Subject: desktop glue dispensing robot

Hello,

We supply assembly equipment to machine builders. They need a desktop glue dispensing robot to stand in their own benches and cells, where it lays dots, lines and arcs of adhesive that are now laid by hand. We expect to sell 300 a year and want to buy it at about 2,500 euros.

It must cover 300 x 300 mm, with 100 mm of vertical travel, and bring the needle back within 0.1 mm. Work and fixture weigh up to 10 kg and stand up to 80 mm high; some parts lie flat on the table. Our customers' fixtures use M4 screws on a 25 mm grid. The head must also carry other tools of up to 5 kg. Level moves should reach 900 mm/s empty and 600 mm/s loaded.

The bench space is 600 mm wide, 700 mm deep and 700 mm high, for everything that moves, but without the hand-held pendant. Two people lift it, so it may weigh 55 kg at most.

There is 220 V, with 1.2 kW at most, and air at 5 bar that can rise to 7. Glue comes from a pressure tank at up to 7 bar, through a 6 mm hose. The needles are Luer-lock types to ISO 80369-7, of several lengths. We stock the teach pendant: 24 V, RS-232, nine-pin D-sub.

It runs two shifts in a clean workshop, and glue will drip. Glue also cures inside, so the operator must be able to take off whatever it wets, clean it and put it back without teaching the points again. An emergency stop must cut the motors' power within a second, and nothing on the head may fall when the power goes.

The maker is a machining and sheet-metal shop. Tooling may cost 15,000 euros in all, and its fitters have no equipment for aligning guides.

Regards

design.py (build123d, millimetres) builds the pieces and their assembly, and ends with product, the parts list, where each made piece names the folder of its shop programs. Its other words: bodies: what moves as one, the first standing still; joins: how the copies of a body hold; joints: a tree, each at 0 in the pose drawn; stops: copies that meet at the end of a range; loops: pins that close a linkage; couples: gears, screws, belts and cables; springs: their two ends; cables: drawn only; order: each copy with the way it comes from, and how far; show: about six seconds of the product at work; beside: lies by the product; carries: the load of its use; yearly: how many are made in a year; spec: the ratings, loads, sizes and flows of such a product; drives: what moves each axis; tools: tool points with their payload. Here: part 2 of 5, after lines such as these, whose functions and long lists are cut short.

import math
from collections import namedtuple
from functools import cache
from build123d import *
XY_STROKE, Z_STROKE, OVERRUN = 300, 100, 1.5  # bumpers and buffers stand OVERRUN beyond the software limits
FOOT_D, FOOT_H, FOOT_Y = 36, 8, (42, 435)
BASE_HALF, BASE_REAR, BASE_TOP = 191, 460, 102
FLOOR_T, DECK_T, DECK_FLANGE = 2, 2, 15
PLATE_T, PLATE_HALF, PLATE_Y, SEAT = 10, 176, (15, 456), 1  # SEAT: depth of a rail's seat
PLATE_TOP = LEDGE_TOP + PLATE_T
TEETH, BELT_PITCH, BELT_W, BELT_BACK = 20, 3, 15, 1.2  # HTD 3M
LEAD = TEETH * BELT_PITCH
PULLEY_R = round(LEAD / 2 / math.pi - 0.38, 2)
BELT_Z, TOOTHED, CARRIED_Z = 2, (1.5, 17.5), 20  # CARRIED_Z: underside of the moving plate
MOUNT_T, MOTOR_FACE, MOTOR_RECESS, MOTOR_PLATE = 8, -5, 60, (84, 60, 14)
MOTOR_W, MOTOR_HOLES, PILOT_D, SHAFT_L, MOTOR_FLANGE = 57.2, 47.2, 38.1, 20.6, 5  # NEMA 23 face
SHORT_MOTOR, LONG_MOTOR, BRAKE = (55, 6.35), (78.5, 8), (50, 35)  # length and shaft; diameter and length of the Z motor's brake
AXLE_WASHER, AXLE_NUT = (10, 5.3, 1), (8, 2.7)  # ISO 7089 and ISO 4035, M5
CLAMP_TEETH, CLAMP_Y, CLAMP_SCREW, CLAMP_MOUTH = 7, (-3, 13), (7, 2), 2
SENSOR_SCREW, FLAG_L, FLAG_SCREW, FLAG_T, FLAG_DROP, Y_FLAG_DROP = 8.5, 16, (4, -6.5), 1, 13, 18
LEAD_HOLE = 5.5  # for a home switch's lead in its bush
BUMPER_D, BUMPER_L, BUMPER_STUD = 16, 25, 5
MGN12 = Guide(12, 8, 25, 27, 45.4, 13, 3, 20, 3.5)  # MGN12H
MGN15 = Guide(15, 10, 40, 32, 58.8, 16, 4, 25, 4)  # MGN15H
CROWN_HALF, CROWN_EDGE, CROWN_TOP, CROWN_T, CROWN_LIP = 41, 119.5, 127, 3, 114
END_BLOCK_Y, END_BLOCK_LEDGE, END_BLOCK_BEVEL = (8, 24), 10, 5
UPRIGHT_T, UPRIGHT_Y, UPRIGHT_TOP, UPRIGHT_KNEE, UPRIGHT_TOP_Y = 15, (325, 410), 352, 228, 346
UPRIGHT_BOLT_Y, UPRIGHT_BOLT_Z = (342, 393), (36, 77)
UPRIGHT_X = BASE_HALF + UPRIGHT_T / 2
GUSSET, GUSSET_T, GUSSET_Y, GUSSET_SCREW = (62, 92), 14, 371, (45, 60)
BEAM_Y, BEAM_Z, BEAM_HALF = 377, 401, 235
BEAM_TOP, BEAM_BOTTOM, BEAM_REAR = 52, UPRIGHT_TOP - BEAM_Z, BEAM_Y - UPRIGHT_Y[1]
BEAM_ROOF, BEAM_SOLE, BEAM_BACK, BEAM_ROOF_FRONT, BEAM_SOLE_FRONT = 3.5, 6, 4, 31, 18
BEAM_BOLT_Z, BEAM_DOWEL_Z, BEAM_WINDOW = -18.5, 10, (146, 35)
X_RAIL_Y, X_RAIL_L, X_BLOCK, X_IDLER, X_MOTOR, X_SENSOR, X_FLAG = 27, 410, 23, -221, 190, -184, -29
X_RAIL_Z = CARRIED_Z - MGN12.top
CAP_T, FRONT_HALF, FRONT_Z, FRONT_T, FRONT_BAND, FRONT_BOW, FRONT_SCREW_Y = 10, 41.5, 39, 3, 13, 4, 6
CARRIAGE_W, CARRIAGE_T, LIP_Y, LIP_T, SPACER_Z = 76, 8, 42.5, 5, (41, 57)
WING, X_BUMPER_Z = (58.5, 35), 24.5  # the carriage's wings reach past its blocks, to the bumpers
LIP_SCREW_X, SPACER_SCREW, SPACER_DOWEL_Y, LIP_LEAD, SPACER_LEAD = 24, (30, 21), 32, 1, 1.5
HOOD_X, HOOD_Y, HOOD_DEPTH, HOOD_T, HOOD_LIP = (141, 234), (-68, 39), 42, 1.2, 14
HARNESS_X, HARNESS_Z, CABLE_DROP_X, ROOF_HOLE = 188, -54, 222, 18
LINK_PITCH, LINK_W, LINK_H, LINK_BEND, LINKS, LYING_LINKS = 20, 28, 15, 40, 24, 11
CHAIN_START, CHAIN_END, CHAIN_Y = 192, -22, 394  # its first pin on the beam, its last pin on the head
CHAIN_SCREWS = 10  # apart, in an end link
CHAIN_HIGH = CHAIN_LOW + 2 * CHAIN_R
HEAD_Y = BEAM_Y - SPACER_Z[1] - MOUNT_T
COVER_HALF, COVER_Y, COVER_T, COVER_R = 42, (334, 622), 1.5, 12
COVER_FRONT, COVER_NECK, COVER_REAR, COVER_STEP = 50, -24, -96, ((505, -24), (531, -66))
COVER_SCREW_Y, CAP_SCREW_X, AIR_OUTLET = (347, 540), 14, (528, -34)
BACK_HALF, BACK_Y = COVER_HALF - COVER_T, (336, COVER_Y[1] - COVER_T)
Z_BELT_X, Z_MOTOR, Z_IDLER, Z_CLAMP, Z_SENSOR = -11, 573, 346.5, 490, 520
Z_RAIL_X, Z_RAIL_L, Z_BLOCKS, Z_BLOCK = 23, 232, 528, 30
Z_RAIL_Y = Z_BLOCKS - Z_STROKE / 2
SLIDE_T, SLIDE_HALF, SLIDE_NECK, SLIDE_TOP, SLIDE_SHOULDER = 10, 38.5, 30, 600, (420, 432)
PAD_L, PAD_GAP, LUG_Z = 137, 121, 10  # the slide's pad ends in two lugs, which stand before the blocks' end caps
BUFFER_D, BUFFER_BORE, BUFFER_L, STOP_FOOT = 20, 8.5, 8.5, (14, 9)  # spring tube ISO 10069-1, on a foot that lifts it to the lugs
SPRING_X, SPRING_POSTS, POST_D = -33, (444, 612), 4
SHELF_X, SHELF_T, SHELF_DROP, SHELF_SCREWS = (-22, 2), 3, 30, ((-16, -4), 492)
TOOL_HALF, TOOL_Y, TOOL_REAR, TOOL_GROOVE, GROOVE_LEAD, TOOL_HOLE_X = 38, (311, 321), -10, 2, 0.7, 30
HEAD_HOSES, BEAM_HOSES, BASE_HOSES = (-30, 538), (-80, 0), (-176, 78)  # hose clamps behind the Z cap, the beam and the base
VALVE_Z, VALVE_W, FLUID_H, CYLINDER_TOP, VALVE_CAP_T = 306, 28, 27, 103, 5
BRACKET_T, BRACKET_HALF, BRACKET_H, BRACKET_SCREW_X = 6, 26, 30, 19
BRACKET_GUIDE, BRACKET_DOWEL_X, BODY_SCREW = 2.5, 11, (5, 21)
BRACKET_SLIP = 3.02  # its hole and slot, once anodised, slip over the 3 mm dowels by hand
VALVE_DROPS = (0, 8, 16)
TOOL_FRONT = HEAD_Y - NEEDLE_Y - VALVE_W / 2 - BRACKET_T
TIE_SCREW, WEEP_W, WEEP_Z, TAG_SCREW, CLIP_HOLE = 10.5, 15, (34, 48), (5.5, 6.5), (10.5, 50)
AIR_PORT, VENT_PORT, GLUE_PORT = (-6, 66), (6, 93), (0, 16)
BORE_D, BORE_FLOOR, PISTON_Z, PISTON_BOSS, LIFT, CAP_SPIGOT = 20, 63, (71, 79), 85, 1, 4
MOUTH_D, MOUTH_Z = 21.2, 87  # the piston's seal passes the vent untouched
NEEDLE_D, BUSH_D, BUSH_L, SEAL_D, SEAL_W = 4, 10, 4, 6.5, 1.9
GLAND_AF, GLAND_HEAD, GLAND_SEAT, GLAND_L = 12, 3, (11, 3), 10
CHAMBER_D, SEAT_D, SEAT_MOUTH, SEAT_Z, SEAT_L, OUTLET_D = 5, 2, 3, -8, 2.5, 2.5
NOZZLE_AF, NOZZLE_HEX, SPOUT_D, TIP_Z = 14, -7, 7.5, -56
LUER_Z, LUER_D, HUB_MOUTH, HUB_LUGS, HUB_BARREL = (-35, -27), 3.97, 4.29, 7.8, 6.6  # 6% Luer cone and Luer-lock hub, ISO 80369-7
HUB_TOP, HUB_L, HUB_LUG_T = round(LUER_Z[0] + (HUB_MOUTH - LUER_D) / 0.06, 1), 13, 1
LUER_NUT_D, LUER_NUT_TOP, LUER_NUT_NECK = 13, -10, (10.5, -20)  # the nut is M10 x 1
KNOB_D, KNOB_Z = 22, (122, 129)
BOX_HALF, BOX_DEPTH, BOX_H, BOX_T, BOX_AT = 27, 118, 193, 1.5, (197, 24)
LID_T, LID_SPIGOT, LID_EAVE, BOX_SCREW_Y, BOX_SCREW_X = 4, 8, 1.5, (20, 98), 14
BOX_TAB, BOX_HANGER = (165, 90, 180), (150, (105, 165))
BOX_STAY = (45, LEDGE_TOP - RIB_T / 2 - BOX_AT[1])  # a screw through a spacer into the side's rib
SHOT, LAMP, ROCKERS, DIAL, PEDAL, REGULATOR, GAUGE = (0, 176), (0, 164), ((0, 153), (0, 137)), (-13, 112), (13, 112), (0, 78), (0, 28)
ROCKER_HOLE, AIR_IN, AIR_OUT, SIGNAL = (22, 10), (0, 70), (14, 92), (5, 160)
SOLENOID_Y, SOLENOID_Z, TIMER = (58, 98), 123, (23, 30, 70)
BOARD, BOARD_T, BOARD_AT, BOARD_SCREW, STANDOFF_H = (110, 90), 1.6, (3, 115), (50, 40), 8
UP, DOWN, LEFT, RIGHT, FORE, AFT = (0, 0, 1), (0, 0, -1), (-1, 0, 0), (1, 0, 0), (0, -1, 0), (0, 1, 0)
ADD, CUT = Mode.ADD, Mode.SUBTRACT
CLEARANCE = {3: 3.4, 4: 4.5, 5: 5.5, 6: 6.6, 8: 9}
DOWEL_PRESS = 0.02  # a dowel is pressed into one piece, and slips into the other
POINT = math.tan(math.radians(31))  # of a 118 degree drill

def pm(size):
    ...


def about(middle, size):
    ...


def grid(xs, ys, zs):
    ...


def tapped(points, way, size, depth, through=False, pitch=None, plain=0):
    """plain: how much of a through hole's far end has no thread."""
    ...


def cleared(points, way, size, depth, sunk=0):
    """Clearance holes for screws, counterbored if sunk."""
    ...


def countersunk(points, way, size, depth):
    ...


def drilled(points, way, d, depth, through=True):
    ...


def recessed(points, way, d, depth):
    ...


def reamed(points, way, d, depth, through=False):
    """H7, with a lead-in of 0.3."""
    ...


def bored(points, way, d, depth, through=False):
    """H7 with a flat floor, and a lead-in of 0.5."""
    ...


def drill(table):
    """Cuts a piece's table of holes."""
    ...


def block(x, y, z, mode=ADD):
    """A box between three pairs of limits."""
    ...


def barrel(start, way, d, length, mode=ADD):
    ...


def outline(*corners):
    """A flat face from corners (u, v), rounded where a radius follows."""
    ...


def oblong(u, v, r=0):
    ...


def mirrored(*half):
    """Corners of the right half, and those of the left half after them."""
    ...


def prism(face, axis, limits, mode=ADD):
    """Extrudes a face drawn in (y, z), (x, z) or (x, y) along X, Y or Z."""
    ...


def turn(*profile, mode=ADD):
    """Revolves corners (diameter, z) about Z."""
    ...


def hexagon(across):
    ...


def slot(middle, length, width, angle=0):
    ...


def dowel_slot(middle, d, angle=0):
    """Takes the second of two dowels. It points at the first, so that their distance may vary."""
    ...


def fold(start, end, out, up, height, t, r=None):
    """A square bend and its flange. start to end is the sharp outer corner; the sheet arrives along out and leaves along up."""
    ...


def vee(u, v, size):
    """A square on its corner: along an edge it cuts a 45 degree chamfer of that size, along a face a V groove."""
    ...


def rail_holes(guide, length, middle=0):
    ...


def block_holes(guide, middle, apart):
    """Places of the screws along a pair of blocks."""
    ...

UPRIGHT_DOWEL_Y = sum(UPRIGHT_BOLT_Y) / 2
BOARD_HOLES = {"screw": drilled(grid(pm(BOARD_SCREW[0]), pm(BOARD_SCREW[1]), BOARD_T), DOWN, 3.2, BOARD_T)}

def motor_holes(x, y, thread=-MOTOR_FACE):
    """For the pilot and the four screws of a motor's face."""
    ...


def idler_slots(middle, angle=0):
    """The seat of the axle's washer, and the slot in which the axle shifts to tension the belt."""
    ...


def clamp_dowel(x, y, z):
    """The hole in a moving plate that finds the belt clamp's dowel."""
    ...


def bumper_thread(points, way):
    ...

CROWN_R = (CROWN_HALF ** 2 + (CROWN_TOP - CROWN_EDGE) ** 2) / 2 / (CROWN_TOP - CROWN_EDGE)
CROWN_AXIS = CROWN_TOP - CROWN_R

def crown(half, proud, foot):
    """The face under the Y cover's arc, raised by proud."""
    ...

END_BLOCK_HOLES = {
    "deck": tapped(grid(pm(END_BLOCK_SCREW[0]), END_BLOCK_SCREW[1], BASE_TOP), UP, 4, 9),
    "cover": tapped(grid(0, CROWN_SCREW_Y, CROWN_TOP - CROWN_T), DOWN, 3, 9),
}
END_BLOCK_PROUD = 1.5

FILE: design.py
def make_end_block():
    """Closes an end of the Y cover, and carries it on a ledge."""
    front, back = END_BLOCK_Y
    outer = 2 * (CROWN_R + END_BLOCK_PROUD)
    with BuildPart() as end:
        prism(crown(CROWN_HALF + 1, END_BLOCK_PROUD, BASE_TOP), "Y", END_BLOCK_Y)
        prism(crown(CROWN_HALF - CROWN_T - 0.3, -CROWN_T, BASE_TOP), "Y", (back, back + END_BLOCK_LEDGE))
        bevel = outline((front, CROWN_AXIS + outer / 2 - END_BLOCK_BEVEL), (front + END_BLOCK_BEVEL + 1, CROWN_AXIS + outer / 2 + 1), (front, CROWN_AXIS + outer / 2 + 1))
        spindle = Axis((0, 0, CROWN_AXIS), AFT)
        revolve((Plane.YZ * bevel).rotate(spindle, -30), spindle, 60, mode=CUT)
        drill(END_BLOCK_HOLES)
    return end.part


# ================================================================ bridge
def upright_outline(stock=0):
    """stock: what the blank has to spare at its top."""
    front, rear = UPRIGHT_Y
    lean = (UPRIGHT_TOP_Y - front) / (UPRIGHT_TOP - UPRIGHT_KNEE)
    return outline((front, FOOT_H, 1), (rear, FOOT_H, 1), (rear, UPRIGHT_TOP + stock), (UPRIGHT_TOP_Y + lean * stock, UPRIGHT_TOP + stock), (front, UPRIGHT_KNEE))


def upright_holes(hand):
    outward = (hand, 0, 0)
    table = {
        "side": tapped(grid(hand * BASE_HALF, UPRIGHT_BOLT_Y, UPRIGHT_BOLT_Z), outward, 6, 9.5),
        "dowel": reamed(grid(hand * BASE_HALF, UPRIGHT_DOWEL_Y, UPRIGHT_BOLT_Z), outward, 6 - DOWEL_PRESS, 6.5),
        "gusset": tapped(grid(hand * BASE_HALF, GUSSET_Y, UPRIGHT_TOP - GUSSET_SCREW[1]), outward, 5, 8),
        "beam": tapped(grid(hand * UPRIGHT_X, BEAM_Y - BEAM_BOLT_Z, UPRIGHT_TOP), DOWN, 8, 17),
        "beam dowel": reamed(grid(hand * UPRIGHT_X, BEAM_Y - BEAM_DOWEL_Z, UPRIGHT_TOP), DOWN, 6 - DOWEL_PRESS, 6.5),
    }
    if hand < 0:
        table["controller"] = tapped(grid(-BASE_HALF - UPRIGHT_T, BOX_AT[0] + BOX_HANGER[0], [BOX_AT[1] + z for z in BOX_HANGER[1]]), RIGHT, 4, 8)
    return table


def make_upright(hand):
    with BuildPart() as upright:
        prism(upright_outline(), "X", sorted((hand * BASE_HALF, hand * (BASE_HALF + UPRIGHT_T))))
        drill(upright_holes(hand))
    return upright.part


GUSSET_GRIP, GUSSET_TOE = 10, 3


def gusset_holes(clip):
    """The screws' counterbores start clear of the sloping edge."""
    across, down = GUSSET_SCREW
    reach = GUSSET_GRIP + 28
    table = {
        "beam": cleared([(across, 0, -reach)], UP, 5, reach, reach - GUSSET_GRIP),
        "upright": cleared([(reach, 0, -down)], LEFT, 5, reach, reach - GUSSET_GRIP),
    }
    if clip:
        table["clip"] = tapped([(22, GUSSET_T / 2, -17)], FORE, 5, GUSSET_T, True)
    return table


def make_gusset(clip):
    """From the corner between upright and beam; the right one has a tapped hole for a clip."""
    with BuildPart() as gusset:
        prism(outline((0, 0), (GUSSET[0], 0), (GUSSET[0], -GUSSET_TOE), (GUSSET_TOE, -GUSSET[1]), (0, -GUSSET[1])), "Y", about(0, GUSSET_T))
        drill(gusset_holes(clip))
    return gusset.part


CAP_SCREWS = grid(0, pm(X_RAIL_Y), -1)
HOOD_SCREWS = [(HOOD_X[0] - 8, y) for y in pm(25)] + [(x, HOOD_Y[1] + 6) for x in (160, 212)]
X_RIB = (X_RAIL_Y - MGN12.width / 2 - 1, X_RAIL_Y + MGN12.width / 2 + 2)
X_SEATS = [(-X_RAIL_Y - MGN12.width / 2, -X_RIB[0]), X_RIB]  # the lower rail lies against a shoulder
BEAM_HOLES = {
    "rail": tapped(grid(rail_holes(MGN12, X_RAIL_L), pm(X_RAIL_Y), X_RAIL_Z), DOWN, 3, 6.5),
    "sensor": tapped(grid(about(X_SENSOR, 2 * SENSOR_SCREW), 0, 0), DOWN, 3, MOUNT_T, True),
    "lead": drilled(grid(X_SENSOR, 0, 0), DOWN, LEAD_HOLE, MOUNT_T),
    **motor_holes(X_MOTOR, 0, 6.5),
    "upright": cleared(grid(pm(UPRIGHT_X), BEAM_BOTTOM, BEAM_BOLT_Z), AFT, 8, BEAM_SOLE),
    "dowel": reamed(grid(-UPRIGHT_X, BEAM_BOTTOM, BEAM_DOWEL_Z), AFT, 6, BEAM_SOLE, True),
    "gusset": tapped(grid(pm(BASE_HALF - GUSSET_SCREW[0]), BEAM_BOTTOM, BEAM_Y - GUSSET_Y), AFT, 5, BEAM_SOLE, True),
    "access": drilled(grid((-UPRIGHT_X, UPRIGHT_X, CABLE_DROP_X), BEAM_TOP, BEAM_BOLT_Z), FORE, ROOF_HOLE, BEAM_ROOF),
    "chain": tapped(grid(CHAIN_START - LINK_PITCH / 2, BEAM_TOP, about(BEAM_Y - CHAIN_Y, CHAIN_SCREWS)), FORE, 3, BEAM_ROOF, True),
    "hood": tapped([(x, y, BEAM_REAR) for x, y in HOOD_SCREWS], UP, 3, BEAM_BACK, True),
    "hoses": tapped(grid(*BEAM_HOSES, BEAM_REAR), UP, 3, BEAM_BACK, True),
    "left cap": tapped([(-BEAM_HALF, y, z) for _, y, z in CAP_SCREWS], RIGHT, 5, 10),
    "right cap": tapped([(BEAM_HALF, y, z) for _, y, z in CAP_SCREWS], LEFT, 5, 10),
}
BEAM_SLOT = dowel_slot((UPRIGHT_X, BEAM_DOWEL_Z), 6)  # the right dowel's, so that the uprights' spacing may vary
X_RECESS = oblong(about(X_MOTOR, MOTOR_RECESS), pm(MOTOR_RECESS / 2), 5)


def motor_window():
    return oblong((BEAM_WINDOW[0], BEAM_HALF + 10), pm(BEAM_WINDOW[1]), 6)


def beam_section():
    """As extruded, in (y, z): a closed box behind a web with two ribs for the rails."""
    roof, sole, rib = BEAM_TOP - BEAM_ROOF, BEAM_BOTTOM + BEAM_SOLE, X_RAIL_Z + SEAT
    with BuildSketch() as section:
        add(outline((BEAM_TOP, BEAM_ROOF_FRONT, 1), (BEAM_TOP, BEAM_REAR, 2), (BEAM_BOTTOM, BEAM_REAR, 1), (BEAM_BOTTOM, BEAM_SOLE_FRONT, 1), (sole, BEAM_SOLE_FRONT, 1), (sole, 0, 2),
                    (-X_RIB[1], 0, 1), (-X_RIB[1], rib), (-X_RIB[0], rib), (-X_RIB[0], 0, 0.5), (X_RIB[0], 0, 0.5), (X_RIB[0], rib), (X_RIB[1], rib), (X_RIB[1], 0, 1),
                    (roof, 0, 2), (roof, BEAM_ROOF_FRONT, 1)))
        add(oblong((sole, roof), (BEAM_REAR + BEAM_BACK, -MOUNT_T), 1), mode=CUT)
    return section.sketch


def make_beam():
    with BuildPart() as beam:
        prism(beam_section(), "X", pm(BEAM_HALF))
        for seat in X_SEATS:
            block(pm(BEAM_HALF), seat, (X_RAIL_Z, X_RAIL_Z + SEAT), CUT)
        for opening, depth in zip(idler_slots((X_IDLER, 0)), (AXLE_WASHER[2], MOUNT_T)):
            prism(opening, "Z", (-depth, 0), CUT)
        prism(X_RECESS, "Z", (-MOUNT_T, MOTOR_FACE), CUT)
        prism(BEAM_SLOT, "Y", (BEAM_BOTTOM, BEAM_BOTTOM + BEAM_SOLE), CUT)
        prism(motor_window(), "Z", (BEAM_REAR, BEAM_REAR + BEAM_BACK), CUT)
        drill(BEAM_HOLES)
    return beam.part


FRONT_SCREW_X, FRONT_GROOVE, FRONT_TIP = BEAM_HALF + CAP_T / 2, (6.5, 0.8), 0.5
FRONT_HOLES = {"screw": cleared(grid(pm(FRONT_SCREW_X), pm(FRONT_SCREW_Y), FRONT_Z - FRONT_GROOVE[1]), DOWN, 3, FRONT_T - FRONT_GROOVE[1])}


def beam_cover_section():
    """In (y, z): a flat band with two grooves, bowed back above and below to rounded tips."""
    inside = FRONT_Z - FRONT_T
    with BuildSketch() as section:
        with BuildLine():
            for hand in pm(1):
                for z in (FRONT_Z, inside):
                    TangentArc((hand * FRONT_BAND, z), (hand * FRONT_HALF, z - FRONT_BOW), tangent=(hand, 0))
                Line((hand * FRONT_HALF, FRONT_Z - FRONT_BOW), (hand * FRONT_HALF, inside - FRONT_BOW))
            for z in (FRONT_Z, inside):
                Line((-FRONT_BAND, z), (FRONT_BAND, z))
        make_face()
        fillet(section.vertices().filter_by(lambda corner: abs(corner.X) > FRONT_BAND + 1), FRONT_TIP)
        with Locations(*[(y, FRONT_Z) for y in pm(FRONT_SCREW_Y)]):
            Rectangle(FRONT_GROOVE[0], 2 * FRONT_GROOVE[1], mode=CUT)
    return section.sketch


def make_beam_cover():
    with BuildPart() as cover:
        prism(beam_cover_section(), "X", pm(BEAM_HALF + CAP_T))
        drill(FRONT_HOLES)
    return cover.part


CAP_HOLES = {
    "beam": cleared([(BEAM_HALF + CAP_T, y, z) for _, y, z in CAP_SCREWS], LEFT, 5, CAP_T, 5.5),
    "cover": tapped(grid(FRONT_SCREW_X, pm(FRONT_SCREW_Y), FRONT_Z - FRONT_T), DOWN, 3, 7.5),
    "bumper": bumper_thread(grid(BEAM_HALF, pm(X_RAIL_Y), X_BUMPER_Z), RIGHT),
}


def make_beam_cap():
    inside = FRONT_Z - FRONT_T
    with BuildPart() as cap:
        face = outline(*mirrored((FRONT_BAND, inside), (BEAM_TOP, inside - FRONT_BOW - 2, 3), (BEAM_TOP, BEAM_REAR, 3)))
        prism(face, "X", (BEAM_HALF, BEAM_HALF + CAP_T))
        drill(CAP_HOLES)
    return cap.part


LIP_SCREW_Z, CARRIAGE_FACE = sum(SPACER_Z) / 2, CARRIED_Z + CARRIAGE_T
CARRIAGE_HOLES = {
    "block": cleared(grid(block_holes(MGN12, 0, X_BLOCK), block_holes(MGN12, 0, X_RAIL_Y), CARRIAGE_FACE), DOWN, 3, CARRIAGE_T, 3),
    "clamp": cleared(grid(pm(CLAMP_SCREW[0]), CLAMP_SCREW[1], CARRIAGE_FACE), DOWN, 3, CARRIAGE_T, 3.2),
    "clamp dowel": clamp_dowel(0, CLAMP_SCREW[1], CARRIED_Z),
    "flag": tapped(grid(about(X_FLAG, 2 * FLAG_SCREW[0]), FLAG_SCREW[1], CARRIED_Z), UP, 3, CARRIAGE_T, True),
    "upper": cleared(grid(pm(LIP_SCREW_X), LIP_Y + LIP_T, LIP_SCREW_Z), FORE, 4, LIP_T),
    "lower": cleared(grid(pm(LIP_SCREW_X), -LIP_Y - LIP_T, LIP_SCREW_Z), AFT, 4, LIP_T),
}


def make_carriage():
    """Its lips reach forward above and below the beam's cover"""
    (reach, wing), lip = WING, LIP_Y + LIP_T
    quarter = [(CARRIAGE_W / 2, lip), (CARRIAGE_W / 2, wing, 6.5), (reach, wing, 2)]
    with BuildPart() as carriage:
        prism(outline(*mirrored(*quarter, *[(x, -y, *r) for x, y, *r in reversed(quarter)])), "Z", (CARRIED_Z, SPACER_Z[1]))
        block(pm(reach), pm(LIP_Y), (CARRIAGE_FACE, SPACER_Z[1]), CUT)
        for y in pm(LIP_Y):
            prism(vee(y, SPACER_Z[1], LIP_LEAD), "X", pm(reach), CUT)
        drill(CARRIAGE_HOLES)
    return carriage.part


SPACER_T, SPACER_TOP = SPACER_Z[1] - SPACER_Z[0], LIP_Y - 0.1  # it stands on the lower lip, and its screws draw the upper one down
SPACER_HOLES = {
    "plate": cleared(grid(pm(SPACER_SCREW[0]), pm(SPACER_SCREW[1]), SPACER_Z[0]), UP, 5, SPACER_T, 6),
    "dowel": reamed(grid(0, pm(SPACER_DOWEL_Y), SPACER_Z[1]), DOWN, 4 - DOWEL_PRESS, 6),
    "upper": tapped(grid(pm(LIP_SCREW_X), SPACER_TOP, LIP_SCREW_Z), FORE, 4, 9),
    "lower": tapped(grid(pm(LIP_SCREW_X), -LIP_Y, LIP_SCREW_Z), AFT, 4, 9),
}


def make_head_spacer():
    """Dowelled and screwed to the Z unit, it slips between the carriage's lips"""
    with BuildPart() as spacer:
        prism(oblong(pm(CARRIAGE_W / 2), (-LIP_Y, SPACER_TOP), 2), "Z", SPACER_Z)
        for y in (-LIP_Y, SPACER_TOP):
            prism(vee(y, SPACER_Z[0], SPACER_LEAD), "X", pm(CARRIAGE_W / 2), CUT)
        drill(SPACER_HOLES)
    return spacer.part


HOOD_REAR = BEAM_REAR - HOOD_DEPTH
HOOD_HOLES = {
    "screw": cleared([(x, y, BEAM_REAR - HOOD_T) for x, y in HOOD_SCREWS], UP, 3, HOOD_T),
    "harness": drilled(grid(HARNESS_X, HOOD_Y[0], HARNESS_Z), AFT, 20.2, HOOD_T),
}


def make_hood():
    """Folded box over the X motor; it reaches below the beam, where the harness plugs in."""
    t, bend = HOOD_T, 2 * HOOD_T
    (x0, x1), (y0, y1) = HOOD_X, HOOD_Y
    xs, ys = (x0 + bend, x1 - bend), (y0 + bend, y1 - bend)
    with BuildPart() as hood:
        block(xs, ys, (HOOD_REAR, HOOD_REAR + t))
        fold((x1, ys[0], HOOD_REAR), (x1, ys[1], HOOD_REAR), RIGHT, UP, HOOD_DEPTH, t)
        fold((x0, ys[0], HOOD_REAR), (x0, ys[1], HOOD_REAR), LEFT, UP, HOOD_DEPTH - bend, t)
        fold((x0 + t, ys[0], BEAM_REAR), (x0 + t, ys[1], BEAM_REAR), UP, LEFT, HOOD_LIP + t, t)
        fold((xs[0], y1, HOOD_REAR), (xs[1], y1, HOOD_REAR), AFT, UP, HOOD_DEPTH - bend, t)
        fold((xs[0], y1 - t, BEAM_REAR), (xs[1], y1 - t, BEAM_REAR), UP, AFT, BEAM_TOP - 2 - y1 + t, t)
        fold((xs[0], y0, HOOD_REAR), (xs[1], y0, HOOD_REAR), FORE, UP, HOOD_DEPTH - bend, t)
        fold((xs[0], y0, BEAM_REAR), (xs[1], y0, BEAM_REAR), UP, AFT, BEAM_BOTTOM - y0, t)
        drill(HOOD_HOLES)
    return hood.part


# ================================================================ head
Z_BUFFER_Y = about(Z_RAIL_Y, Z_STROKE + PAD_L + 2 * OVERRUN + BUFFER_D)
Z_SEAT = (Z_RAIL_X - MGN15.width / 2, Z_RAIL_X + MGN15.width / 2 + 1)
BACK_HOLES = {
    "rail": tapped(grid(Z_RAIL_X, rail_holes(MGN15, Z_RAIL_L, Z_RAIL_Y), -SEAT), DOWN, 3, MOUNT_T - SEAT, True),
    "buffer": tapped(grid(Z_RAIL_X, Z_BUFFER_Y, -SEAT), DOWN, 5, MOUNT_T - SEAT, True),
    "sensor": tapped(grid(Z_BELT_X, about(Z_SENSOR, 2 * SENSOR_SCREW), 0), DOWN, 3, MOUNT_T, True),
    "lead": drilled(grid(Z_BELT_X, Z_SENSOR, 0), DOWN, LEAD_HOLE, MOUNT_T),
    **motor_holes(Z_BELT_X, Z_MOTOR),
    "post": tapped(grid(SPRING_X, SPRING_POSTS[1], 0), DOWN, 4, MOUNT_T, True),
    "spacer": tapped(grid(pm(SPACER_SCREW[0]), about(BEAM_Z, 2 * SPACER_SCREW[1]), 0), DOWN, 5, MOUNT_T, True),
    "dowel": reamed(grid(0, BEAM_Z - SPACER_DOWEL_Y, -MOUNT_T), UP, 4, MOUNT_T, True),
    "shelf": tapped(grid(*SHELF_SCREWS, 0), DOWN, 4, MOUNT_T, True),
    "left": tapped(grid(-BACK_HALF, COVER_SCREW_Y, -MOUNT_T / 2), RIGHT, 3, 6),
    "right": tapped(grid(BACK_HALF, COVER_SCREW_Y, -MOUNT_T / 2), LEFT, 3, 6),
    "cap": tapped(grid(pm(CAP_SCREW_X), BACK_Y[1], -MOUNT_T / 2), FORE, 3, 6),
}
Z_RECESS = oblong((-BACK_HALF - 8, Z_BELT_X + MOTOR_RECESS / 2), about(Z_MOTOR, MOTOR_RECESS), 5)  # open to the left
BACK_SLOT = dowel_slot((0, BEAM_Z + SPACER_DOWEL_Y), 4, 90)  # for the spacer's upper dowel


def make_back_plate():
    """Carries the Z rail and drive"""
    with BuildPart() as plate:
        block(pm(BACK_HALF), BACK_Y, (-MOUNT_T, 0))
        block(Z_SEAT, BACK_Y, (-SEAT, 0), CUT)
        for opening, depth in zip(idler_slots((Z_BELT_X, Z_IDLER), 90), (AXLE_WASHER[2], MOUNT_T)):
            prism(opening, "Z", (-depth, 0), CUT)
        prism(Z_RECESS, "Z", (-MOUNT_T, MOTOR_FACE), CUT)
        prism(BACK_SLOT, "Z", (-MOUNT_T, 0), CUT)
        drill(BACK_HOLES)
    return plate.part


STOP_H, STOP_NECK = STOP_FOOT[1] + BUFFER_L, BUFFER_BORE + 0.3  # the buffer is stretched over the neck
STOP_PROFILE = [(STOP_NECK - 1, STOP_H), (STOP_NECK, STOP_H - 1), (STOP_NECK, STOP_FOOT[1]), STOP_FOOT, (STOP_FOOT[0], 0)]


def make_stop_sleeve():
    """Takes the screw's clamping force and the knock on a Z buffer"""
    with BuildPart() as sleeve:
        turn((CLEARANCE[5], STOP_H), *STOP_PROFILE, (CLEARANCE[5], 0))
    return sleeve.part


SLIDE_Z, SLIDE_FOOT = (CARRIED_Z, CARRIED_Z + SLIDE_T), TOOL_Y[1] - TOOL_GROOVE
SLIDE_PAD = MGN15.top - SEAT
TOOL_SCREW_X = (-20, 0, 20)
SLIDE_HOLES = {
    "block": cleared(grid(about(Z_RAIL_X, MGN15.holes), block_holes(MGN15, Z_BLOCKS, Z_BLOCK), SLIDE_Z[1]), DOWN, 3, SLIDE_Z[1] - SLIDE_PAD, 6.5),
    "clamp": cleared(grid(Z_BELT_X - CLAMP_SCREW[1], about(Z_CLAMP, 2 * CLAMP_SCREW[0]), SLIDE_Z[1]), DOWN, 3, SLIDE_T, 5.2),
    "clamp dowel": clamp_dowel(Z_BELT_X - CLAMP_SCREW[1], Z_CLAMP, CARRIED_Z),
    "flag": tapped(grid(Z_BELT_X - FLAG_SCREW[1], about(Z_SENSOR, 2 * FLAG_SCREW[0]), CARRIED_Z), UP, 3, 6.5),
    "post": tapped(grid(SPRING_X, SPRING_POSTS[0], CARRIED_Z), UP, 4, SLIDE_T, True),
    "tool": tapped(grid(TOOL_SCREW_X, SLIDE_FOOT, sum(SLIDE_Z) / 2), AFT, 5, 13),
}
PAD_X = (Z_RAIL_X - MGN15.block_w / 2, SLIDE_HALF + 1)
BLOCK_SEAT = oblong((PAD_X[0] - 10, PAD_X[1] + 10), about(Z_BLOCKS, PAD_GAP), 7)  # between the lugs


def make_slide():
    """Comes out of the bottom of the Z cover."""
    with BuildPart() as slide:
        edge = PAD_X[1]
        face = outline(*mirrored((SLIDE_NECK, SLIDE_FOOT), (SLIDE_NECK, SLIDE_SHOULDER[0], 8), (edge, SLIDE_SHOULDER[1], 8), (edge, SLIDE_TOP, 3)))
        prism(face, "Z", SLIDE_Z)
        prism(oblong(PAD_X, about(Z_BLOCKS, PAD_L)), "Z", (LUG_Z, CARRIED_Z))
        prism(BLOCK_SEAT, "Z", (LUG_Z, SLIDE_PAD), CUT)
        drill(SLIDE_HOLES)
    return slide.part


TOOL_T, SLIDE_GROOVE = TOOL_Y[1] - TOOL_Y[0], about(sum(SLIDE_Z) / 2, SLIDE_T + 0.1)
TOOL_HOLES = {
    "slide": cleared(grid(TOOL_SCREW_X, TOOL_Y[0], sum(SLIDE_Z) / 2), AFT, 5, TOOL_T - TOOL_GROOVE, 5.2),
    "bracket": tapped(grid(pm(BRACKET_SCREW_X), sum(TOOL_Y) / 2, TOOL_FRONT), DOWN, 4, 10),
    "dowel": reamed(grid(pm(BRACKET_DOWEL_X), sum(TOOL_Y) / 2, TOOL_FRONT), DOWN, 3 - DOWEL_PRESS, 5),
    "spare": tapped(grid(pm(TOOL_HOLE_X), sum(TOOL_Y) / 2, TOOL_FRONT), DOWN, 4, 10),
}


def make_tool_plate():
    """Takes the slide's end in a groove, and the valve's bracket on its front edge."""
    with BuildPart() as plate:
        prism(oblong(pm(TOOL_HALF), (TOOL_REAR, TOOL_FRONT), 1.5), "Y", TOOL_Y)
        block(pm(TOOL_HALF), (SLIDE_FOOT, TOOL_Y[1]), SLIDE_GROOVE, CUT)
        for z in SLIDE_GROOVE:
            prism(vee(TOOL_Y[1], z, GROOVE_LEAD), "X", pm(TOOL_HALF), CUT)
        drill(TOOL_HOLES)
    return plate.part


COVER_HOLES = {
    "left": cleared(grid(-COVER_HALF, COVER_SCREW_Y, -MOUNT_T / 2), RIGHT, 3, COVER_T),
    "right": cleared(grid(COVER_HALF, COVER_SCREW_Y, -MOUNT_T / 2), LEFT, 3, COVER_T),
    "air": drilled(grid(COVER_HALF, *AIR_OUTLET), LEFT, 12.2, COVER_T),
}


def make_z_cover():
    """A U with round front corners; above the beam its sides reach back along the motor."""
    low, high, rear = COVER_Y[0], BACK_Y[1], COVER_REAR + COVER_T
    with BuildPart() as cover:
        block(pm(COVER_HALF - COVER_R - COVER_T), (low, high), (COVER_FRONT - COVER_T, COVER_FRONT))
        for hand in pm(1):
            fold((hand * COVER_HALF, low, COVER_FRONT), (hand * COVER_HALF, high, COVER_FRONT), (hand, 0, 0), DOWN, COVER_FRONT - rear, COVER_T, COVER_R)
        prism(outline((low, COVER_NECK), *[(*c, 4) for c in COVER_STEP], (COVER_STEP[1][0], rear), (low, rear)), "X", pm(COVER_HALF), CUT)
        prism(outline((high, rear), (high - COVER_T, rear), (high, rear + COVER_T)), "X", pm(COVER_HALF), CUT)
        drill(COVER_HOLES)
    return cover.part


Z_CAP_HOLES = {
    "screw": cleared(grid(pm(CAP_SCREW_X), COVER_Y[1], -MOUNT_T / 2), FORE, 3, COVER_T),
    "brake": drilled(grid(Z_BELT_X, Z_MOTOR, COVER_REAR), UP, BRAKE[0] + 2, COVER_T),
    "hoses": drilled(grid(*HEAD_HOSES, COVER_REAR), UP, 4.2, COVER_T),
}


def make_z_cap():
    """Lies on the cover's rim, and closes its back round the motor's brake."""
    half, top = COVER_HALF, COVER_Y[1]
    with BuildPart() as cap:
        prism(outline(*mirrored((half, COVER_REAR + 2 * COVER_T), (half, COVER_FRONT, COVER_R + COVER_T))), "Y", (BACK_Y[1], top))
        fold((-half, top, COVER_REAR), (half, top, COVER_REAR), DOWN, FORE, top - COVER_STEP[1][0], COVER_T)
        drill(Z_CAP_HOLES)
    return cap.part


SHELF_TOP = CHAIN_HIGH - LINK_H / 2
SHELF_HOLES = {
    "plate": cleared(grid(*SHELF_SCREWS, -MOUNT_T - SHELF_T), UP, 4, SHELF_T),
    "chain": tapped(grid(CHAIN_END + LINK_PITCH / 2, SHELF_TOP, about(HEAD_Y - CHAIN_Y, CHAIN_SCREWS)), FORE, 3, SHELF_T, True),
}


def make_chain_bracket():
    """Carries the chain's moving end behind the head"""
    with BuildPart() as bracket:
        block(SHELF_X, (SHELF_TOP - SHELF_T, SHELF_TOP), (HEAD_Y - CHAIN_Y - LINK_W / 2, -MOUNT_T - 2 * SHELF_T))
        fold((SHELF_X[0], SHELF_TOP, -MOUNT_T), (SHELF_X[1], SHELF_TOP, -MOUNT_T), UP, FORE, SHELF_DROP, SHELF_T)
        drill(SHELF_HOLES)
    return bracket.part


def make_spring(sizes):
    with BuildPart() as spring:
        bore = sizes["outer"] - 2 * sizes["wire"]
        turn((bore, 0), (sizes["outer"], 0), (sizes["outer"], sizes["fitted_length"]), (bore, sizes["fitted_length"]))
    return spring.part


# ================================================================ valve
FACE = VALVE_W / 2
BRACKET_Y, BRACKET_Z, GUIDE_HALF = (FACE - BRACKET_GUIDE, FACE + BRACKET_T), sum(TOOL_Y) / 2 - VALVE_Z, FACE + 0.05
BRACKET_HOLES = {
    "body": countersunk(grid(pm(BODY_SCREW[0]), BRACKET_Y[1], [BODY_SCREW[1] - drop for drop in VALVE_DROPS]), FORE, 3, BRACKET_T),
    "dowel": reamed(grid(-BRACKET_DOWEL_X, BRACKET_Y[1], BRACKET_Z), FORE, BRACKET_SLIP, BRACKET_T, True),
    "tool": cleared(grid(pm(BRACKET_SCREW_X), BRACKET_Y[0], BRACKET_Z), AFT, 4, BRACKET_T + BRACKET_GUIDE),
}
BRACKET_SLOT = dowel_slot((BRACKET_DOWEL_X, BRACKET_Z), BRACKET_SLIP)  # for the right dowel


def make_valve_bracket():
    """A groove keeps the valve upright; the bracket comes off with it for cleaning, and two dowels bring it back to its place."""
    with BuildPart() as bracket:
        prism(outline(*mirrored((BRACKET_HALF, 0, 4), (BRACKET_HALF, BRACKET_H / 2, 12), (BRACKET_HALF - 8, BRACKET_H, 4))), "Y", BRACKET_Y)
        block(pm(GUIDE_HALF), (BRACKET_Y[0], FACE), (0, BRACKET_H), CUT)
        prism(BRACKET_SLOT, "Y", (FACE, BRACKET_Y[1]), CUT)
        drill(BRACKET_HOLES)
    return bracket.part


NOZZLE_THREAD, NOZZLE_NECK = (3, 9), 8.4  # M10 x 1, with an O-ring in its relief
RING_BORE, RING_LEAD, RING_LEAD_ANGLE = 10.8, 1, 20  # the O-ring's bore and its lead-in, ISO 3601-2
RING_GROOVE, NOZZLE_COLLAR = (RING_LEAD, NOZZLE_THREAD[0]), RING_BORE - 0.1  # a collar carries the ring past the lead-in
RING_SEAT = [(RING_BORE + 2 * RING_LEAD * math.tan(math.radians(RING_LEAD_ANGLE)), 0), *[(RING_BORE, z) for z in RING_GROOVE]]
FLUID_HOLES = {
    "bush": bored(grid(0, 0, FLUID_H), DOWN, BUSH_D, BUSH_L / 2),
    "seal": recessed(grid(0, 0, FLUID_H), DOWN, SEAL_D, BUSH_L / 2 + SEAL_W),
    "needle": drilled(grid(0, 0, FLUID_H), DOWN, NEEDLE_D + 0.2, 10),
    "nozzle": tapped(grid(0, 0, 0), UP, 10, NOZZLE_THREAD[1] + 1.5, pitch=1),
    "chamber": drilled(grid(0, 0, 0), UP, CHAMBER_D, 19, False),
    "tie": cleared(grid(pm(TIE_SCREW), pm(TIE_SCREW), 0), UP, 3, FLUID_H),
    "inlet": tapped(grid(GLUE_PORT[0], -FACE, GLUE_PORT[1]), AFT, 5, 5),
    "passage": drilled(grid(GLUE_PORT[0], -FACE, GLUE_PORT[1]), AFT, 2.5, FACE - 1),
    "bracket": tapped(grid(pm(BODY_SCREW[0]), FACE, BODY_SCREW[1]), FORE, 3, 7),
    "tag": tapped(grid(TAG_SCREW[0], -FACE, TAG_SCREW[1]), AFT, 4, 6.1),  # for an earthing tag
}
VALVE_BAR = {"type": "rect", "w": VALVE_W, "h": VALVE_W, "r": 1.5}
VALVE_SQUARE = oblong(pm(FACE), pm(FACE), VALVE_BAR["r"])


def make_fluid_body():
    with BuildPart() as body:
        prism(VALVE_SQUARE, "Z", (0, FLUID_H))
        turn((0, 0), *RING_SEAT, (0, RING_GROOVE[1]), mode=CUT)
        drill(FLUID_HOLES)
    return body.part


CAP_CORNERS = [(s * TIE_SCREW, s * TIE_SCREW) for s in pm(1)]

CYLINDER_HOLES = {
    "mouth": recessed(grid(0, 0, CYLINDER_TOP), DOWN, MOUTH_D, CYLINDER_TOP - MOUTH_Z),
    "bore": bored(grid(0, 0, MOUTH_Z), DOWN, BORE_D, MOUTH_Z - BORE_FLOOR),
    "gland seat": bored(grid(0, 0, BORE_FLOOR), DOWN, *GLAND_SEAT),
    "gland floor": recessed(grid(0, 0, BORE_FLOOR), DOWN, 9, GLAND_L),
    "gland": tapped(grid(0, 0, BORE_FLOOR), DOWN, 10, GLAND_L - 2, pitch=1),
    "seal": recessed(grid(0, 0, BORE_FLOOR), DOWN, SEAL_D, GLAND_L + SEAL_W),
    "cap": tapped([(*c, CYLINDER_TOP) for c in CAP_CORNERS], DOWN, 3, 6.5),
    "pilot": bored(grid(0, 0, FLUID_H), UP, BUSH_D, BUSH_L / 2 + 0.1),
    "needle": drilled(grid(0, 0, FLUID_H), UP, NEEDLE_D + 0.2, BORE_FLOOR - GLAND_L - FLUID_H),
    "tie": tapped(grid(pm(TIE_SCREW), pm(TIE_SCREW), FLUID_H), UP, 3, 9),
    "port": tapped([(x, -FACE, z) for x, z in (AIR_PORT, VENT_PORT)], AFT, 5, 9, True),
    "clip": tapped(grid(CLIP_HOLE[0], -FACE, CLIP_HOLE[1]), AFT, 3, 5),
}
WEEP_WINDOW, WEEP_Y = oblong(about(0, WEEP_W), WEEP_Z, 3.5), (-FACE, 4)


def make_cylinder():
    """The air cylinder, over a window that lets a leak at either seal drain."""
    with BuildPart() as cylinder:
        prism(VALVE_SQUARE, "Z", (FLUID_H, CYLINDER_TOP))
        prism(WEEP_WINDOW, "Y", WEEP_Y, CUT)
        drill(CYLINDER_HOLES)
    return cylinder.part


CAP_TOP = CYLINDER_TOP + VALVE_CAP_T
VALVE_CAP_HOLES = {
    "screw": countersunk([(*c, CAP_TOP) for c in CAP_CORNERS], DOWN, 3, VALVE_CAP_T),
    "stroke": tapped(grid(0, 0, CAP_TOP), DOWN, 8, VALVE_CAP_T + CAP_SPIGOT, True, 1),
}


def make_valve_cap():
    with BuildPart() as cap:
        prism(oblong(pm(FACE + 0.5), pm(FACE + 0.5), 1.5), "Z", (CYLINDER_TOP, CAP_TOP))
        barrel((0, 0, CYLINDER_TOP), DOWN, MOUTH_D - 0.2, CAP_SPIGOT)
        drill(VALVE_CAP_HOLES)
    return cap.part


STROKE_THREAD = (PISTON_BOSS + LIFT, KNOB_Z[0] - 4)
STROKE_PROFILE = [(6.4, STROKE_THREAD[0]), (8, STROKE_THREAD[0] + 0.8), (8, KNOB_Z[0]), (KNOB_D - 1, KNOB_Z[0]), (KNOB_D, KNOB_Z[0] + 0.5), (KNOB_D, KNOB_Z[1] - 0.5), (KNOB_D - 1, KNOB_Z[1])]


def make_stroke_screw():
    """M8 x 1 with a knurled head: its tip stops the piston, and a nut locks it."""
    with BuildPart() as screw:
        turn((0, STROKE_THREAD[0]), *STROKE_PROFILE, (0, KNOB_Z[1]))
    return screw.part


PISTON_D, PISTON_GROOVE = BORE_D - 0.1, (16.5, about(sum(PISTON_Z) / 2, 2.6))
PISTON_PROFILE = [(8.2, PISTON_BOSS), (9, PISTON_BOSS - 0.4), (9, PISTON_Z[1]), (PISTON_D - 0.8, PISTON_Z[1]), (PISTON_D, PISTON_Z[1] - 0.4), (PISTON_D, PISTON_Z[0] + 0.4), (PISTON_D - 0.8, PISTON_Z[0])]
PISTON_HOLES = {"needle": tapped(grid(0, 0, PISTON_Z[0]), UP, 3, 8)}


def make_piston():
    root, (low, high) = PISTON_GROOVE
    with BuildPart() as piston:
        turn((0, PISTON_BOSS), *PISTON_PROFILE, (0, PISTON_Z[0]))
        turn((root, low), (BORE_D, low), (BORE_D, high), (root, high), mode=CUT)
        drill(PISTON_HOLES)
    return piston.part


CONE = 2 * math.tan(math.radians(30))  # of seat and needle: diameter per length
SEAT_EDGE = SEAT_Z - (CHAMBER_D - SEAT_MOUTH) / 2 * POINT - (SEAT_MOUTH - SEAT_D) / CONE
NEEDLE_TIP = [(d, SEAT_EDGE + (d - SEAT_D) / CONE) for d in (1, NEEDLE_D)]
NEEDLE_RELIEF, NEEDLE_TOP = (2.3, 1.5), PISTON_Z[0] + 7
NEEDLE_STUD = [(2.2, NEEDLE_TOP), (3, NEEDLE_TOP - 0.4), (3, PISTON_Z[0]), (NEEDLE_D - 0.6, PISTON_Z[0]), (NEEDLE_D, PISTON_Z[0] - 0.8)]


def make_valve_needle():
    """Hardened and ground; its 60 degree tip shuts the seat in the nozzle"""
    root, width = NEEDLE_RELIEF
    with BuildPart() as needle:
        turn((0, NEEDLE_TIP[0][1]), *NEEDLE_TIP, *NEEDLE_STUD[::-1], (0, NEEDLE_TOP))
        turn((root, PISTON_Z[0]), (NEEDLE_D, PISTON_Z[0]), (NEEDLE_D, PISTON_Z[0] + width), (root, PISTON_Z[0] + width), mode=CUT)
    return needle.part


BUSH_FIT, BUSH_BORE = BUSH_D - 0.02, NEEDLE_D + 0.05
BUSH_PROFILE = [(BUSH_FIT - 0.6, BUSH_L), (BUSH_FIT, BUSH_L - 0.3), (BUSH_FIT, 0.3), (BUSH_FIT - 0.6, 0)]


def make_guide_bush():
    """Lies loose between fluid body and cylinder and centres them; it lifts out, and the glue's seal under it"""
    with BuildPart() as bush:
        turn((BUSH_BORE, BUSH_L), *BUSH_PROFILE, (BUSH_BORE, 0))
    return bush.part


GLAND_NOSE, GLAND_THREAD, GLAND_SPIGOT = 0.05 - GLAND_L, (-6.5, -GLAND_SEAT[1]), (GLAND_SEAT[0] - 0.02, -1.6)
GLAND_PROFILE = [(8, GLAND_NOSE), (8.6, GLAND_NOSE + 0.3), (8.6, GLAND_THREAD[0]), (10, GLAND_THREAD[0] + 0.7), (10, GLAND_SPIGOT[1]), GLAND_SPIGOT, (GLAND_SPIGOT[0], 0)]


def make_gland():
    """M10 x 1, centred by its spigot. It guides the needle and keeps the air's seal in its recess; a socket spanner takes it out"""
    with BuildPart() as gland:
        prism(hexagon(GLAND_AF), "Z", (0, GLAND_HEAD))
        turn((0, GLAND_NOSE), *GLAND_PROFILE, (0, 0))
        drill({"needle": reamed(grid(0, 0, GLAND_HEAD), DOWN, BUSH_BORE, GLAND_HEAD - GLAND_NOSE, True)})
    return gland.part


SPOUT_THREAD = (NOZZLE_HEX - 7.5, NOZZLE_HEX - 1.5)
NOZZLE_SPOUT = [(LUER_D, LUER_Z[0]), (LUER_D + 0.06 * (LUER_Z[1] - LUER_Z[0]), LUER_Z[1]), (SPOUT_D - 1, LUER_Z[1]), (SPOUT_D, LUER_Z[1] + 0.5),
                (SPOUT_D, SPOUT_THREAD[0]), (8.6, SPOUT_THREAD[0]), (10, SPOUT_THREAD[0] + 0.7), (10, NOZZLE_HEX)]
NOZZLE_STUD = [(8.6, NOZZLE_THREAD[1]), (10, NOZZLE_THREAD[1] - 0.7), (10, NOZZLE_THREAD[0]), (NOZZLE_NECK, RING_GROOVE[1]), (NOZZLE_NECK, RING_GROOVE[0]),
               (NOZZLE_COLLAR, RING_GROOVE[0]), (NOZZLE_COLLAR, 0)]
NOZZLE_HOLES = {
    "chamber": drilled(grid(0, 0, NOZZLE_THREAD[1]), DOWN, CHAMBER_D, NOZZLE_THREAD[1] - SEAT_Z, False),
    "seat": drilled(grid(0, 0, SEAT_Z), DOWN, SEAT_D, SEAT_Z - SEAT_EDGE + SEAT_L),
    "outlet": drilled(grid(0, 0, LUER_Z[0]), UP, OUTLET_D, SEAT_EDGE - SEAT_L - LUER_Z[0], False),
}


def make_nozzle():
    """Holds the 60 degree seat, and ends in a Luer cone with a thread for its nut."""
    with BuildPart() as nozzle:
        prism(hexagon(NOZZLE_AF), "Z", (NOZZLE_HEX, 0))
        turn((0, LUER_Z[0]), *NOZZLE_SPOUT, *NOZZLE_STUD[::-1], (0, NOZZLE_THREAD[1]))
        drill(NOZZLE_HOLES)
        turn((0, NEEDLE_TIP[0][1]), *NEEDLE_TIP, (0, NEEDLE_TIP[1][1]), mode=CUT)
    return nozzle.part


LUER_NUT_BORE, LUER_NUT_LIP, LUER_NUT_THREAD = HUB_LUGS + 0.3, HUB_BARREL + 0.3, 6.5  # they pass the standard's largest lugs, 7.83, and barrel, 6.73
LUER_NUT_FLOOR = HUB_TOP - HUB_LUG_T
LUER_NUT_Z = (LUER_NUT_FLOOR - 1.3, LUER_NUT_TOP)
LUER_NUT_OUTSIDE = [(LUER_NUT_NECK[0] - 1, LUER_NUT_Z[0]), (LUER_NUT_NECK[0], LUER_NUT_Z[0] + 0.5), (LUER_NUT_NECK[0], LUER_NUT_NECK[1] - 1.5), (LUER_NUT_D, LUER_NUT_NECK[1])]
LUER_NUT_INSIDE = [(9, LUER_NUT_TOP - LUER_NUT_THREAD - 2), (LUER_NUT_BORE, LUER_NUT_TOP - LUER_NUT_THREAD - 2.5), (LUER_NUT_BORE, LUER_NUT_FLOOR)]


def make_luer_nut():
    """Knurled; its lip takes the lugs of a Luer-lock hub, and draws it onto the cone against the glue's pressure."""
    low, top = LUER_NUT_Z
    with BuildPart() as ring:
        turn((LUER_NUT_LIP, low), *LUER_NUT_OUTSIDE, (LUER_NUT_D, top), (10, top), (10, top - LUER_NUT_THREAD), (9, top - LUER_NUT_THREAD), *LUER_NUT_INSIDE, (LUER_NUT_LIP, LUER_NUT_FLOOR))
    return ring.part


# ================================================================ dispensing controller
BOX_INNER, BOX_SCREW_Z = BOX_HALF - BOX_T, (LID_SPIGOT / 2, BOX_H - LID_SPIGOT / 2)
BOX_HOLES = {
    "control": drilled([(x, 0, z) for x, z in (SHOT, DIAL, PEDAL, GAUGE)], AFT, 12.2, BOX_T),
    "lamp": drilled(grid(LAMP[0], 0, LAMP[1]), AFT, 3.2, BOX_T),
    "regulator": drilled(grid(REGULATOR[0], 0, REGULATOR[1]), AFT, 28.2, BOX_T),
    "right": cleared(grid(BOX_HALF, BOX_SCREW_Y, BOX_SCREW_Z), LEFT, 3, BOX_T),
    "solenoid": cleared(grid(BOX_HALF, SOLENOID_Y, SOLENOID_Z), LEFT, 3, BOX_T),
    "hanger": cleared(grid(BOX_INNER, *BOX_HANGER), RIGHT, 4, BOX_T),
    "stay": cleared(grid(BOX_INNER, *BOX_STAY), RIGHT, 4, BOX_T),
}


def make_controller_case():
    """Front and right side; a tab hangs it on the upright, and a stay holds it to the base."""
    reach, low, high = BOX_TAB
    with BuildPart() as case:
        block((-BOX_HALF, BOX_HALF - 2 * BOX_T), (0, BOX_T), (0, BOX_H))
        fold((BOX_HALF, 0, 0), (BOX_HALF, 0, BOX_H), RIGHT, AFT, BOX_DEPTH, BOX_T)
        prism(outline((BOX_DEPTH, low), (reach, low, 5), (reach, high, 5), (BOX_DEPTH, high)), "X", (BOX_INNER, BOX_HALF))
        for x, z in ROCKERS:
            block(about(x, ROCKER_HOLE[0]), (0, BOX_T), about(z, ROCKER_HOLE[1]), CUT)
        drill(BOX_HOLES)
    return case.part


BOX_BACK_HOLES = {
    "left": cleared(grid(-BOX_HALF, BOX_SCREW_Y, BOX_SCREW_Z), RIGHT, 3, BOX_T),
    "back": cleared(grid(pm(BOX_SCREW_X), BOX_DEPTH, BOX_SCREW_Z), FORE, 3, BOX_T),
    "fitting": drilled([(x, BOX_DEPTH, z) for x, z in (AIR_IN, AIR_OUT, SIGNAL)], FORE, 12.2, BOX_T),
}


def make_controller_back():
    """Back and left side"""
    with BuildPart() as back:
        block((2 * BOX_T - BOX_HALF, BOX_INNER - 0.3), (BOX_DEPTH - BOX_T, BOX_DEPTH), (0, BOX_H))
        fold((-BOX_HALF, BOX_DEPTH, 0), (-BOX_HALF, BOX_DEPTH, BOX_H), LEFT, FORE, BOX_DEPTH - BOX_T - 0.3, BOX_T)
        drill(BOX_BACK_HOLES)
    return back.part


LID_HOLES = {
    "left": tapped(grid(-BOX_INNER, BOX_SCREW_Y, BOX_SCREW_Z[0]), RIGHT, 3, 6),
    "right": tapped(grid(BOX_INNER, BOX_SCREW_Y, BOX_SCREW_Z[0]), LEFT, 3, 6),
    "back": tapped(grid(pm(BOX_SCREW_X), BOX_DEPTH - BOX_T, BOX_SCREW_Z[0]), FORE, 3, 6),
}


def make_controller_lid():
    """Top and bottom of the controller, with a spigot that the case is screwed to."""
    with BuildPart() as lid:
        prism(oblong(pm(BOX_HALF + LID_EAVE), (-LID_EAVE, BOX_DEPTH + LID_EAVE), 3), "Z", (-LID_T, 0))
        prism(oblong(pm(BOX_INNER), (BOX_T + 0.3, BOX_DEPTH - BOX_T), 3), "Z", (0, LID_SPIGOT))
        drill(LID_HOLES)
    return lid.part


def make_motion_board():
    with BuildPart() as board:
        block(pm(BOARD[0] / 2), pm(BOARD[1] / 2), (0, BOARD_T))
        drill(BOARD_HOLES)
    return board.part


# ================================================================ standard parts
KEY_SIZE = {3: 2.5, 4: 3, 5: 4, 6: 5, 8: 6}


def shank(size, length):
    return [(0, -length), (0.77 * size, -length), (size, 0.12 * size - length)]


@cache
def cap_screw(size, length):
    """ISO 4762"""
    head = {3: 5.5, 4: 7, 5: 8.5, 6: 10, 8: 13}[size]
    with BuildPart() as screw:
        turn(*shank(size, length), (size, 0), (head, 0), (head, 0.9 * size), (0.9 * head, size), (0, size))
        prism(hexagon(KEY_SIZE[size]), "Z", (0.45 * size, size), CUT)
    return screw.part


@cache
def button_screw(size, length):
    """ISO 7380"""
    head, high = 1.9 * size, 0.55 * size
    with BuildPart() as screw:
        turn(*shank(size, length), (size, 0), (head, 0), (head, 0.15 * high), (0.91 * head, 0.4 * high), (0.42 * head, high), (0, high))
        prism(hexagon(0.62 * size), "Z", (0.4 * high, high), CUT)
    return screw.part


@cache
def flat_screw(size, length):
    """ISO 10642"""
    with BuildPart() as screw:
        turn(*shank(size, length), (size, -0.62 * size), (2.24 * size, 0), (0, 0))
        prism(hexagon(0.62 * size), "Z", (-0.44 * size, 0), CUT)
    return screw.part


@cache
def set_screw(size, length):
    """ISO 4026"""
    with BuildPart() as screw:
        turn(*shank(size, length), (size, 0), (0, 0))
        prism(hexagon(size / 2), "Z", (-size / 2, 0), CUT)
    return screw.part


@cache
def nut(size, across, high):
    with BuildPart() as ring:
        prism(hexagon(across), "Z", (0, high))
        barrel((0, 0, 0), UP, size, high, CUT)
    return ring.part


@cache
def tube(outer, bore, low, high):
    with BuildPart() as ring:
        turn((bore, low), (outer, low), (outer, high), (bore, high))
    return ring.part


@cache
def dowel(d, length):
    """ISO 2338; also a pressed-in stud"""
    with BuildPart() as pin:
        turn((0, 0), (0.8 * d, 0), (d, 0.1 * d), (d, length - 0.1 * d), (0.8 * d, length), (0, length))
    return pin.part


@cache
def clinch_nut():
    with BuildPart() as ring:
        turn((3, -0.9), (4.2, -0.9), (4.2, 0), (6.3, 0), (6.3, 1.5), (3, 1.5))
    return ring.part


@cache
def o_ring(bore, cord):
    with BuildPart() as ring:
        Torus((bore + cord) / 2, cord / 2)
    return ring.part


@cache
def rubber_foot():
    with BuildPart() as foot:
        turn((4.5, 0), (FOOT_D, 0), (FOOT_D - 3, -FOOT_H, 1.5), (10, -FOOT_H), (10, -3), (4.5, -3))
    return foot.part


@cache
def grommet(hole, bore, wall):
    """Its lips lie on both sides of the wall."""
    with BuildPart() as ring:
        turn((bore, 1.2), (hole + 2.5, 1.2, 1), (hole + 2.5, 0), (hole, 0), (hole, -wall), (hole + 1.2, -wall), (hole, -wall - 1.2), (bore, -wall - 1.2))
    return ring.part


@cache
def bumper():
    """Polyurethane, cast onto a steel plate with a stud."""
    with BuildPart() as pad:
        turn(*shank(4, BUMPER_STUD), (4, 0), (BUMPER_D, 0), (BUMPER_D, BUMPER_L, 1), (0, BUMPER_L))
    return pad.part


POST_H, POST_STUD = BASE_TOP - DECK_T - PLATE_TOP, 8
POST_HOLES = {"screw": tapped(grid(0, 0, POST_H), DOWN, 4, 10)}


@cache
def deck_post():
    with BuildPart() as post:
        prism(hexagon(7), "Z", (0, POST_H))
        turn(*shank(4, POST_STUD), (4, 0), (0, 0))
        drill(POST_HOLES)
    return post.part


@cache
def spring_post():
    """With a groove for the spring's hook."""
    low, high = about(CARRIED_Z / 2, 1.4)
    with BuildPart() as post:
        prism(hexagon(7), "Z", (0, 3))
        turn(*shank(4, 6), (4, 0), (POST_D, low), (POST_D - 0.8, low), (POST_D - 0.8, high), (POST_D, high), (POST_D, 16.5), (7, 16.5), (7, 18), (0, 18))
    return post.part


# ================================================================ bought units of the axes
def rail_section(guide, play=0):
    half, groove = guide.width / 2 + play, about(guide.height - 2.6, 2 - 2 * play)
    return outline(*mirrored((half, 0), (half, groove[0]), (half - 1, groove[0]), (half - 1, groove[1]), (half, groove[1]), (half, guide.height + play)))


RAIL_SUNK = 4.5


def rail_screws(guide, length):
    return cleared(grid(rail_holes(guide, length), 0, guide.height), DOWN, 3, guide.height, RAIL_SUNK)


@cache
def rail(guide, length):
    with BuildPart() as bar:
        prism(rail_section(guide), "X", pm(length / 2))
        drill({"screw": rail_screws(guide, length)})
    return bar.part


def block_threads(guide):
    return {"screw": tapped(grid(pm(guide.holes / 2), pm(guide.holes / 2), guide.top), DOWN, 3, guide.thread)}


@cache
def ball_block(guide):
    with BuildPart() as body:
        block(pm(guide.block_l / 2 - 7), pm(guide.block_w / 2), (guide.under, guide.top))
        block(pm(guide.block_l / 2), pm(guide.block_w / 2 - 0.3), (guide.under, guide.top - 0.4))
        prism(rail_section(guide, 0.03), "X", pm(guide.block_l / 2), CUT)
        drill(block_threads(guide))
    return body.part


ROTOR_D, MOTOR_SOCKET = 30, (MOTOR_W / 2 + 2, 7)  # the socket: how far out, and how far from the rear


@cache
def motor_stator(length, shaft, brake=False):
    """Flange at z = 0, the socket toward -x; the corners behind the flange are relieved for the screws."""
    with BuildPart() as case:
        prism(oblong(pm(MOTOR_W / 2), pm(MOTOR_W / 2), 4), "Z", (-length, 0))
        for x, y in ((a, b) for a in pm(1) for b in pm(1)):
            prism(oblong((x * (MOTOR_HOLES / 2 - 4.5), x * MOTOR_W), (y * (MOTOR_HOLES / 2 - 4.5), y * MOTOR_W), 4.5), "Z", (-length, -MOTOR_FLANGE), CUT)
        turn((0, 0), (PILOT_D, 0), (PILOT_D, 1.3), (PILOT_D - 0.6, 1.6), (0, 1.6))
        block((-MOTOR_SOCKET[0], 0), pm(8), about(MOTOR_SOCKET[1] - length, 8))
        if brake:
            turn((0, -length), (BRAKE[0], -length), (BRAKE[0], -length - BRAKE[1], 2), (0, -length - BRAKE[1]))
        barrel((0, 0, -12), DOWN, ROTOR_D + 0.4, length - 24, CUT)
        barrel((0, 0, 2), DOWN, shaft + 0.04, length - 1, CUT)
        drill({"screw": drilled(grid(pm(MOTOR_HOLES / 2), pm(MOTOR_HOLES / 2), 0), DOWN, 5, MOTOR_FLANGE)})
    return case.part


SHAFT_FLAT = 0.5


@cache
def motor_rotor(length, shaft):
    with BuildPart() as rotor:
        barrel((0, 0, SHAFT_L), DOWN, shaft - 0.01, SHAFT_L + length - 4)
        barrel((0, 0, -12.1), DOWN, ROTOR_D, length - 24.2)
        block((shaft / 2 - SHAFT_FLAT, shaft), pm(shaft), (4, SHAFT_L), CUT)
        block(pm(shaft), (shaft / 2 - SHAFT_FLAT, shaft), (4, SHAFT_L), CUT)
    return rotor.part


def belt_length(axis):
    return round(2 * (axis.motor - axis.idler) + LEAD)


def belt(axis):
    """The belt's back, from the idler to the motor; its teeth lie in the grooves of wheels and clamp"""
    span = axis.motor - axis.idler
    with BuildPart() as band:
        prism(slot((span / 2, 0), span + 2 * (PULLEY_R + BELT_BACK), 2 * (PULLEY_R + BELT_BACK)), "Z", (BELT_Z, BELT_Z + BELT_W))
        prism(slot((span / 2, 0), span + 2 * PULLEY_R, 2 * PULLEY_R), "Z", (BELT_Z, BELT_Z + BELT_W), CUT)
    return band.part


SENSOR_HOLES = {"screw": drilled(grid(pm(SENSOR_SCREW), 0, 3), DOWN, 3.4, 3)}


@cache
def home_switch():
    """A slotted light barrier; its lead leaves underneath."""
    with BuildPart() as switch:
        prism(oblong(pm(12), pm(6.7), 2), "Z", (0, 3))
        block(pm(3.2), pm(6.7), (3, 13))
        block(pm(3.2), pm(2.5), (4, 13), CUT)
        drill(SENSOR_HOLES)
    return switch.part


LINK_WALL = 1.8
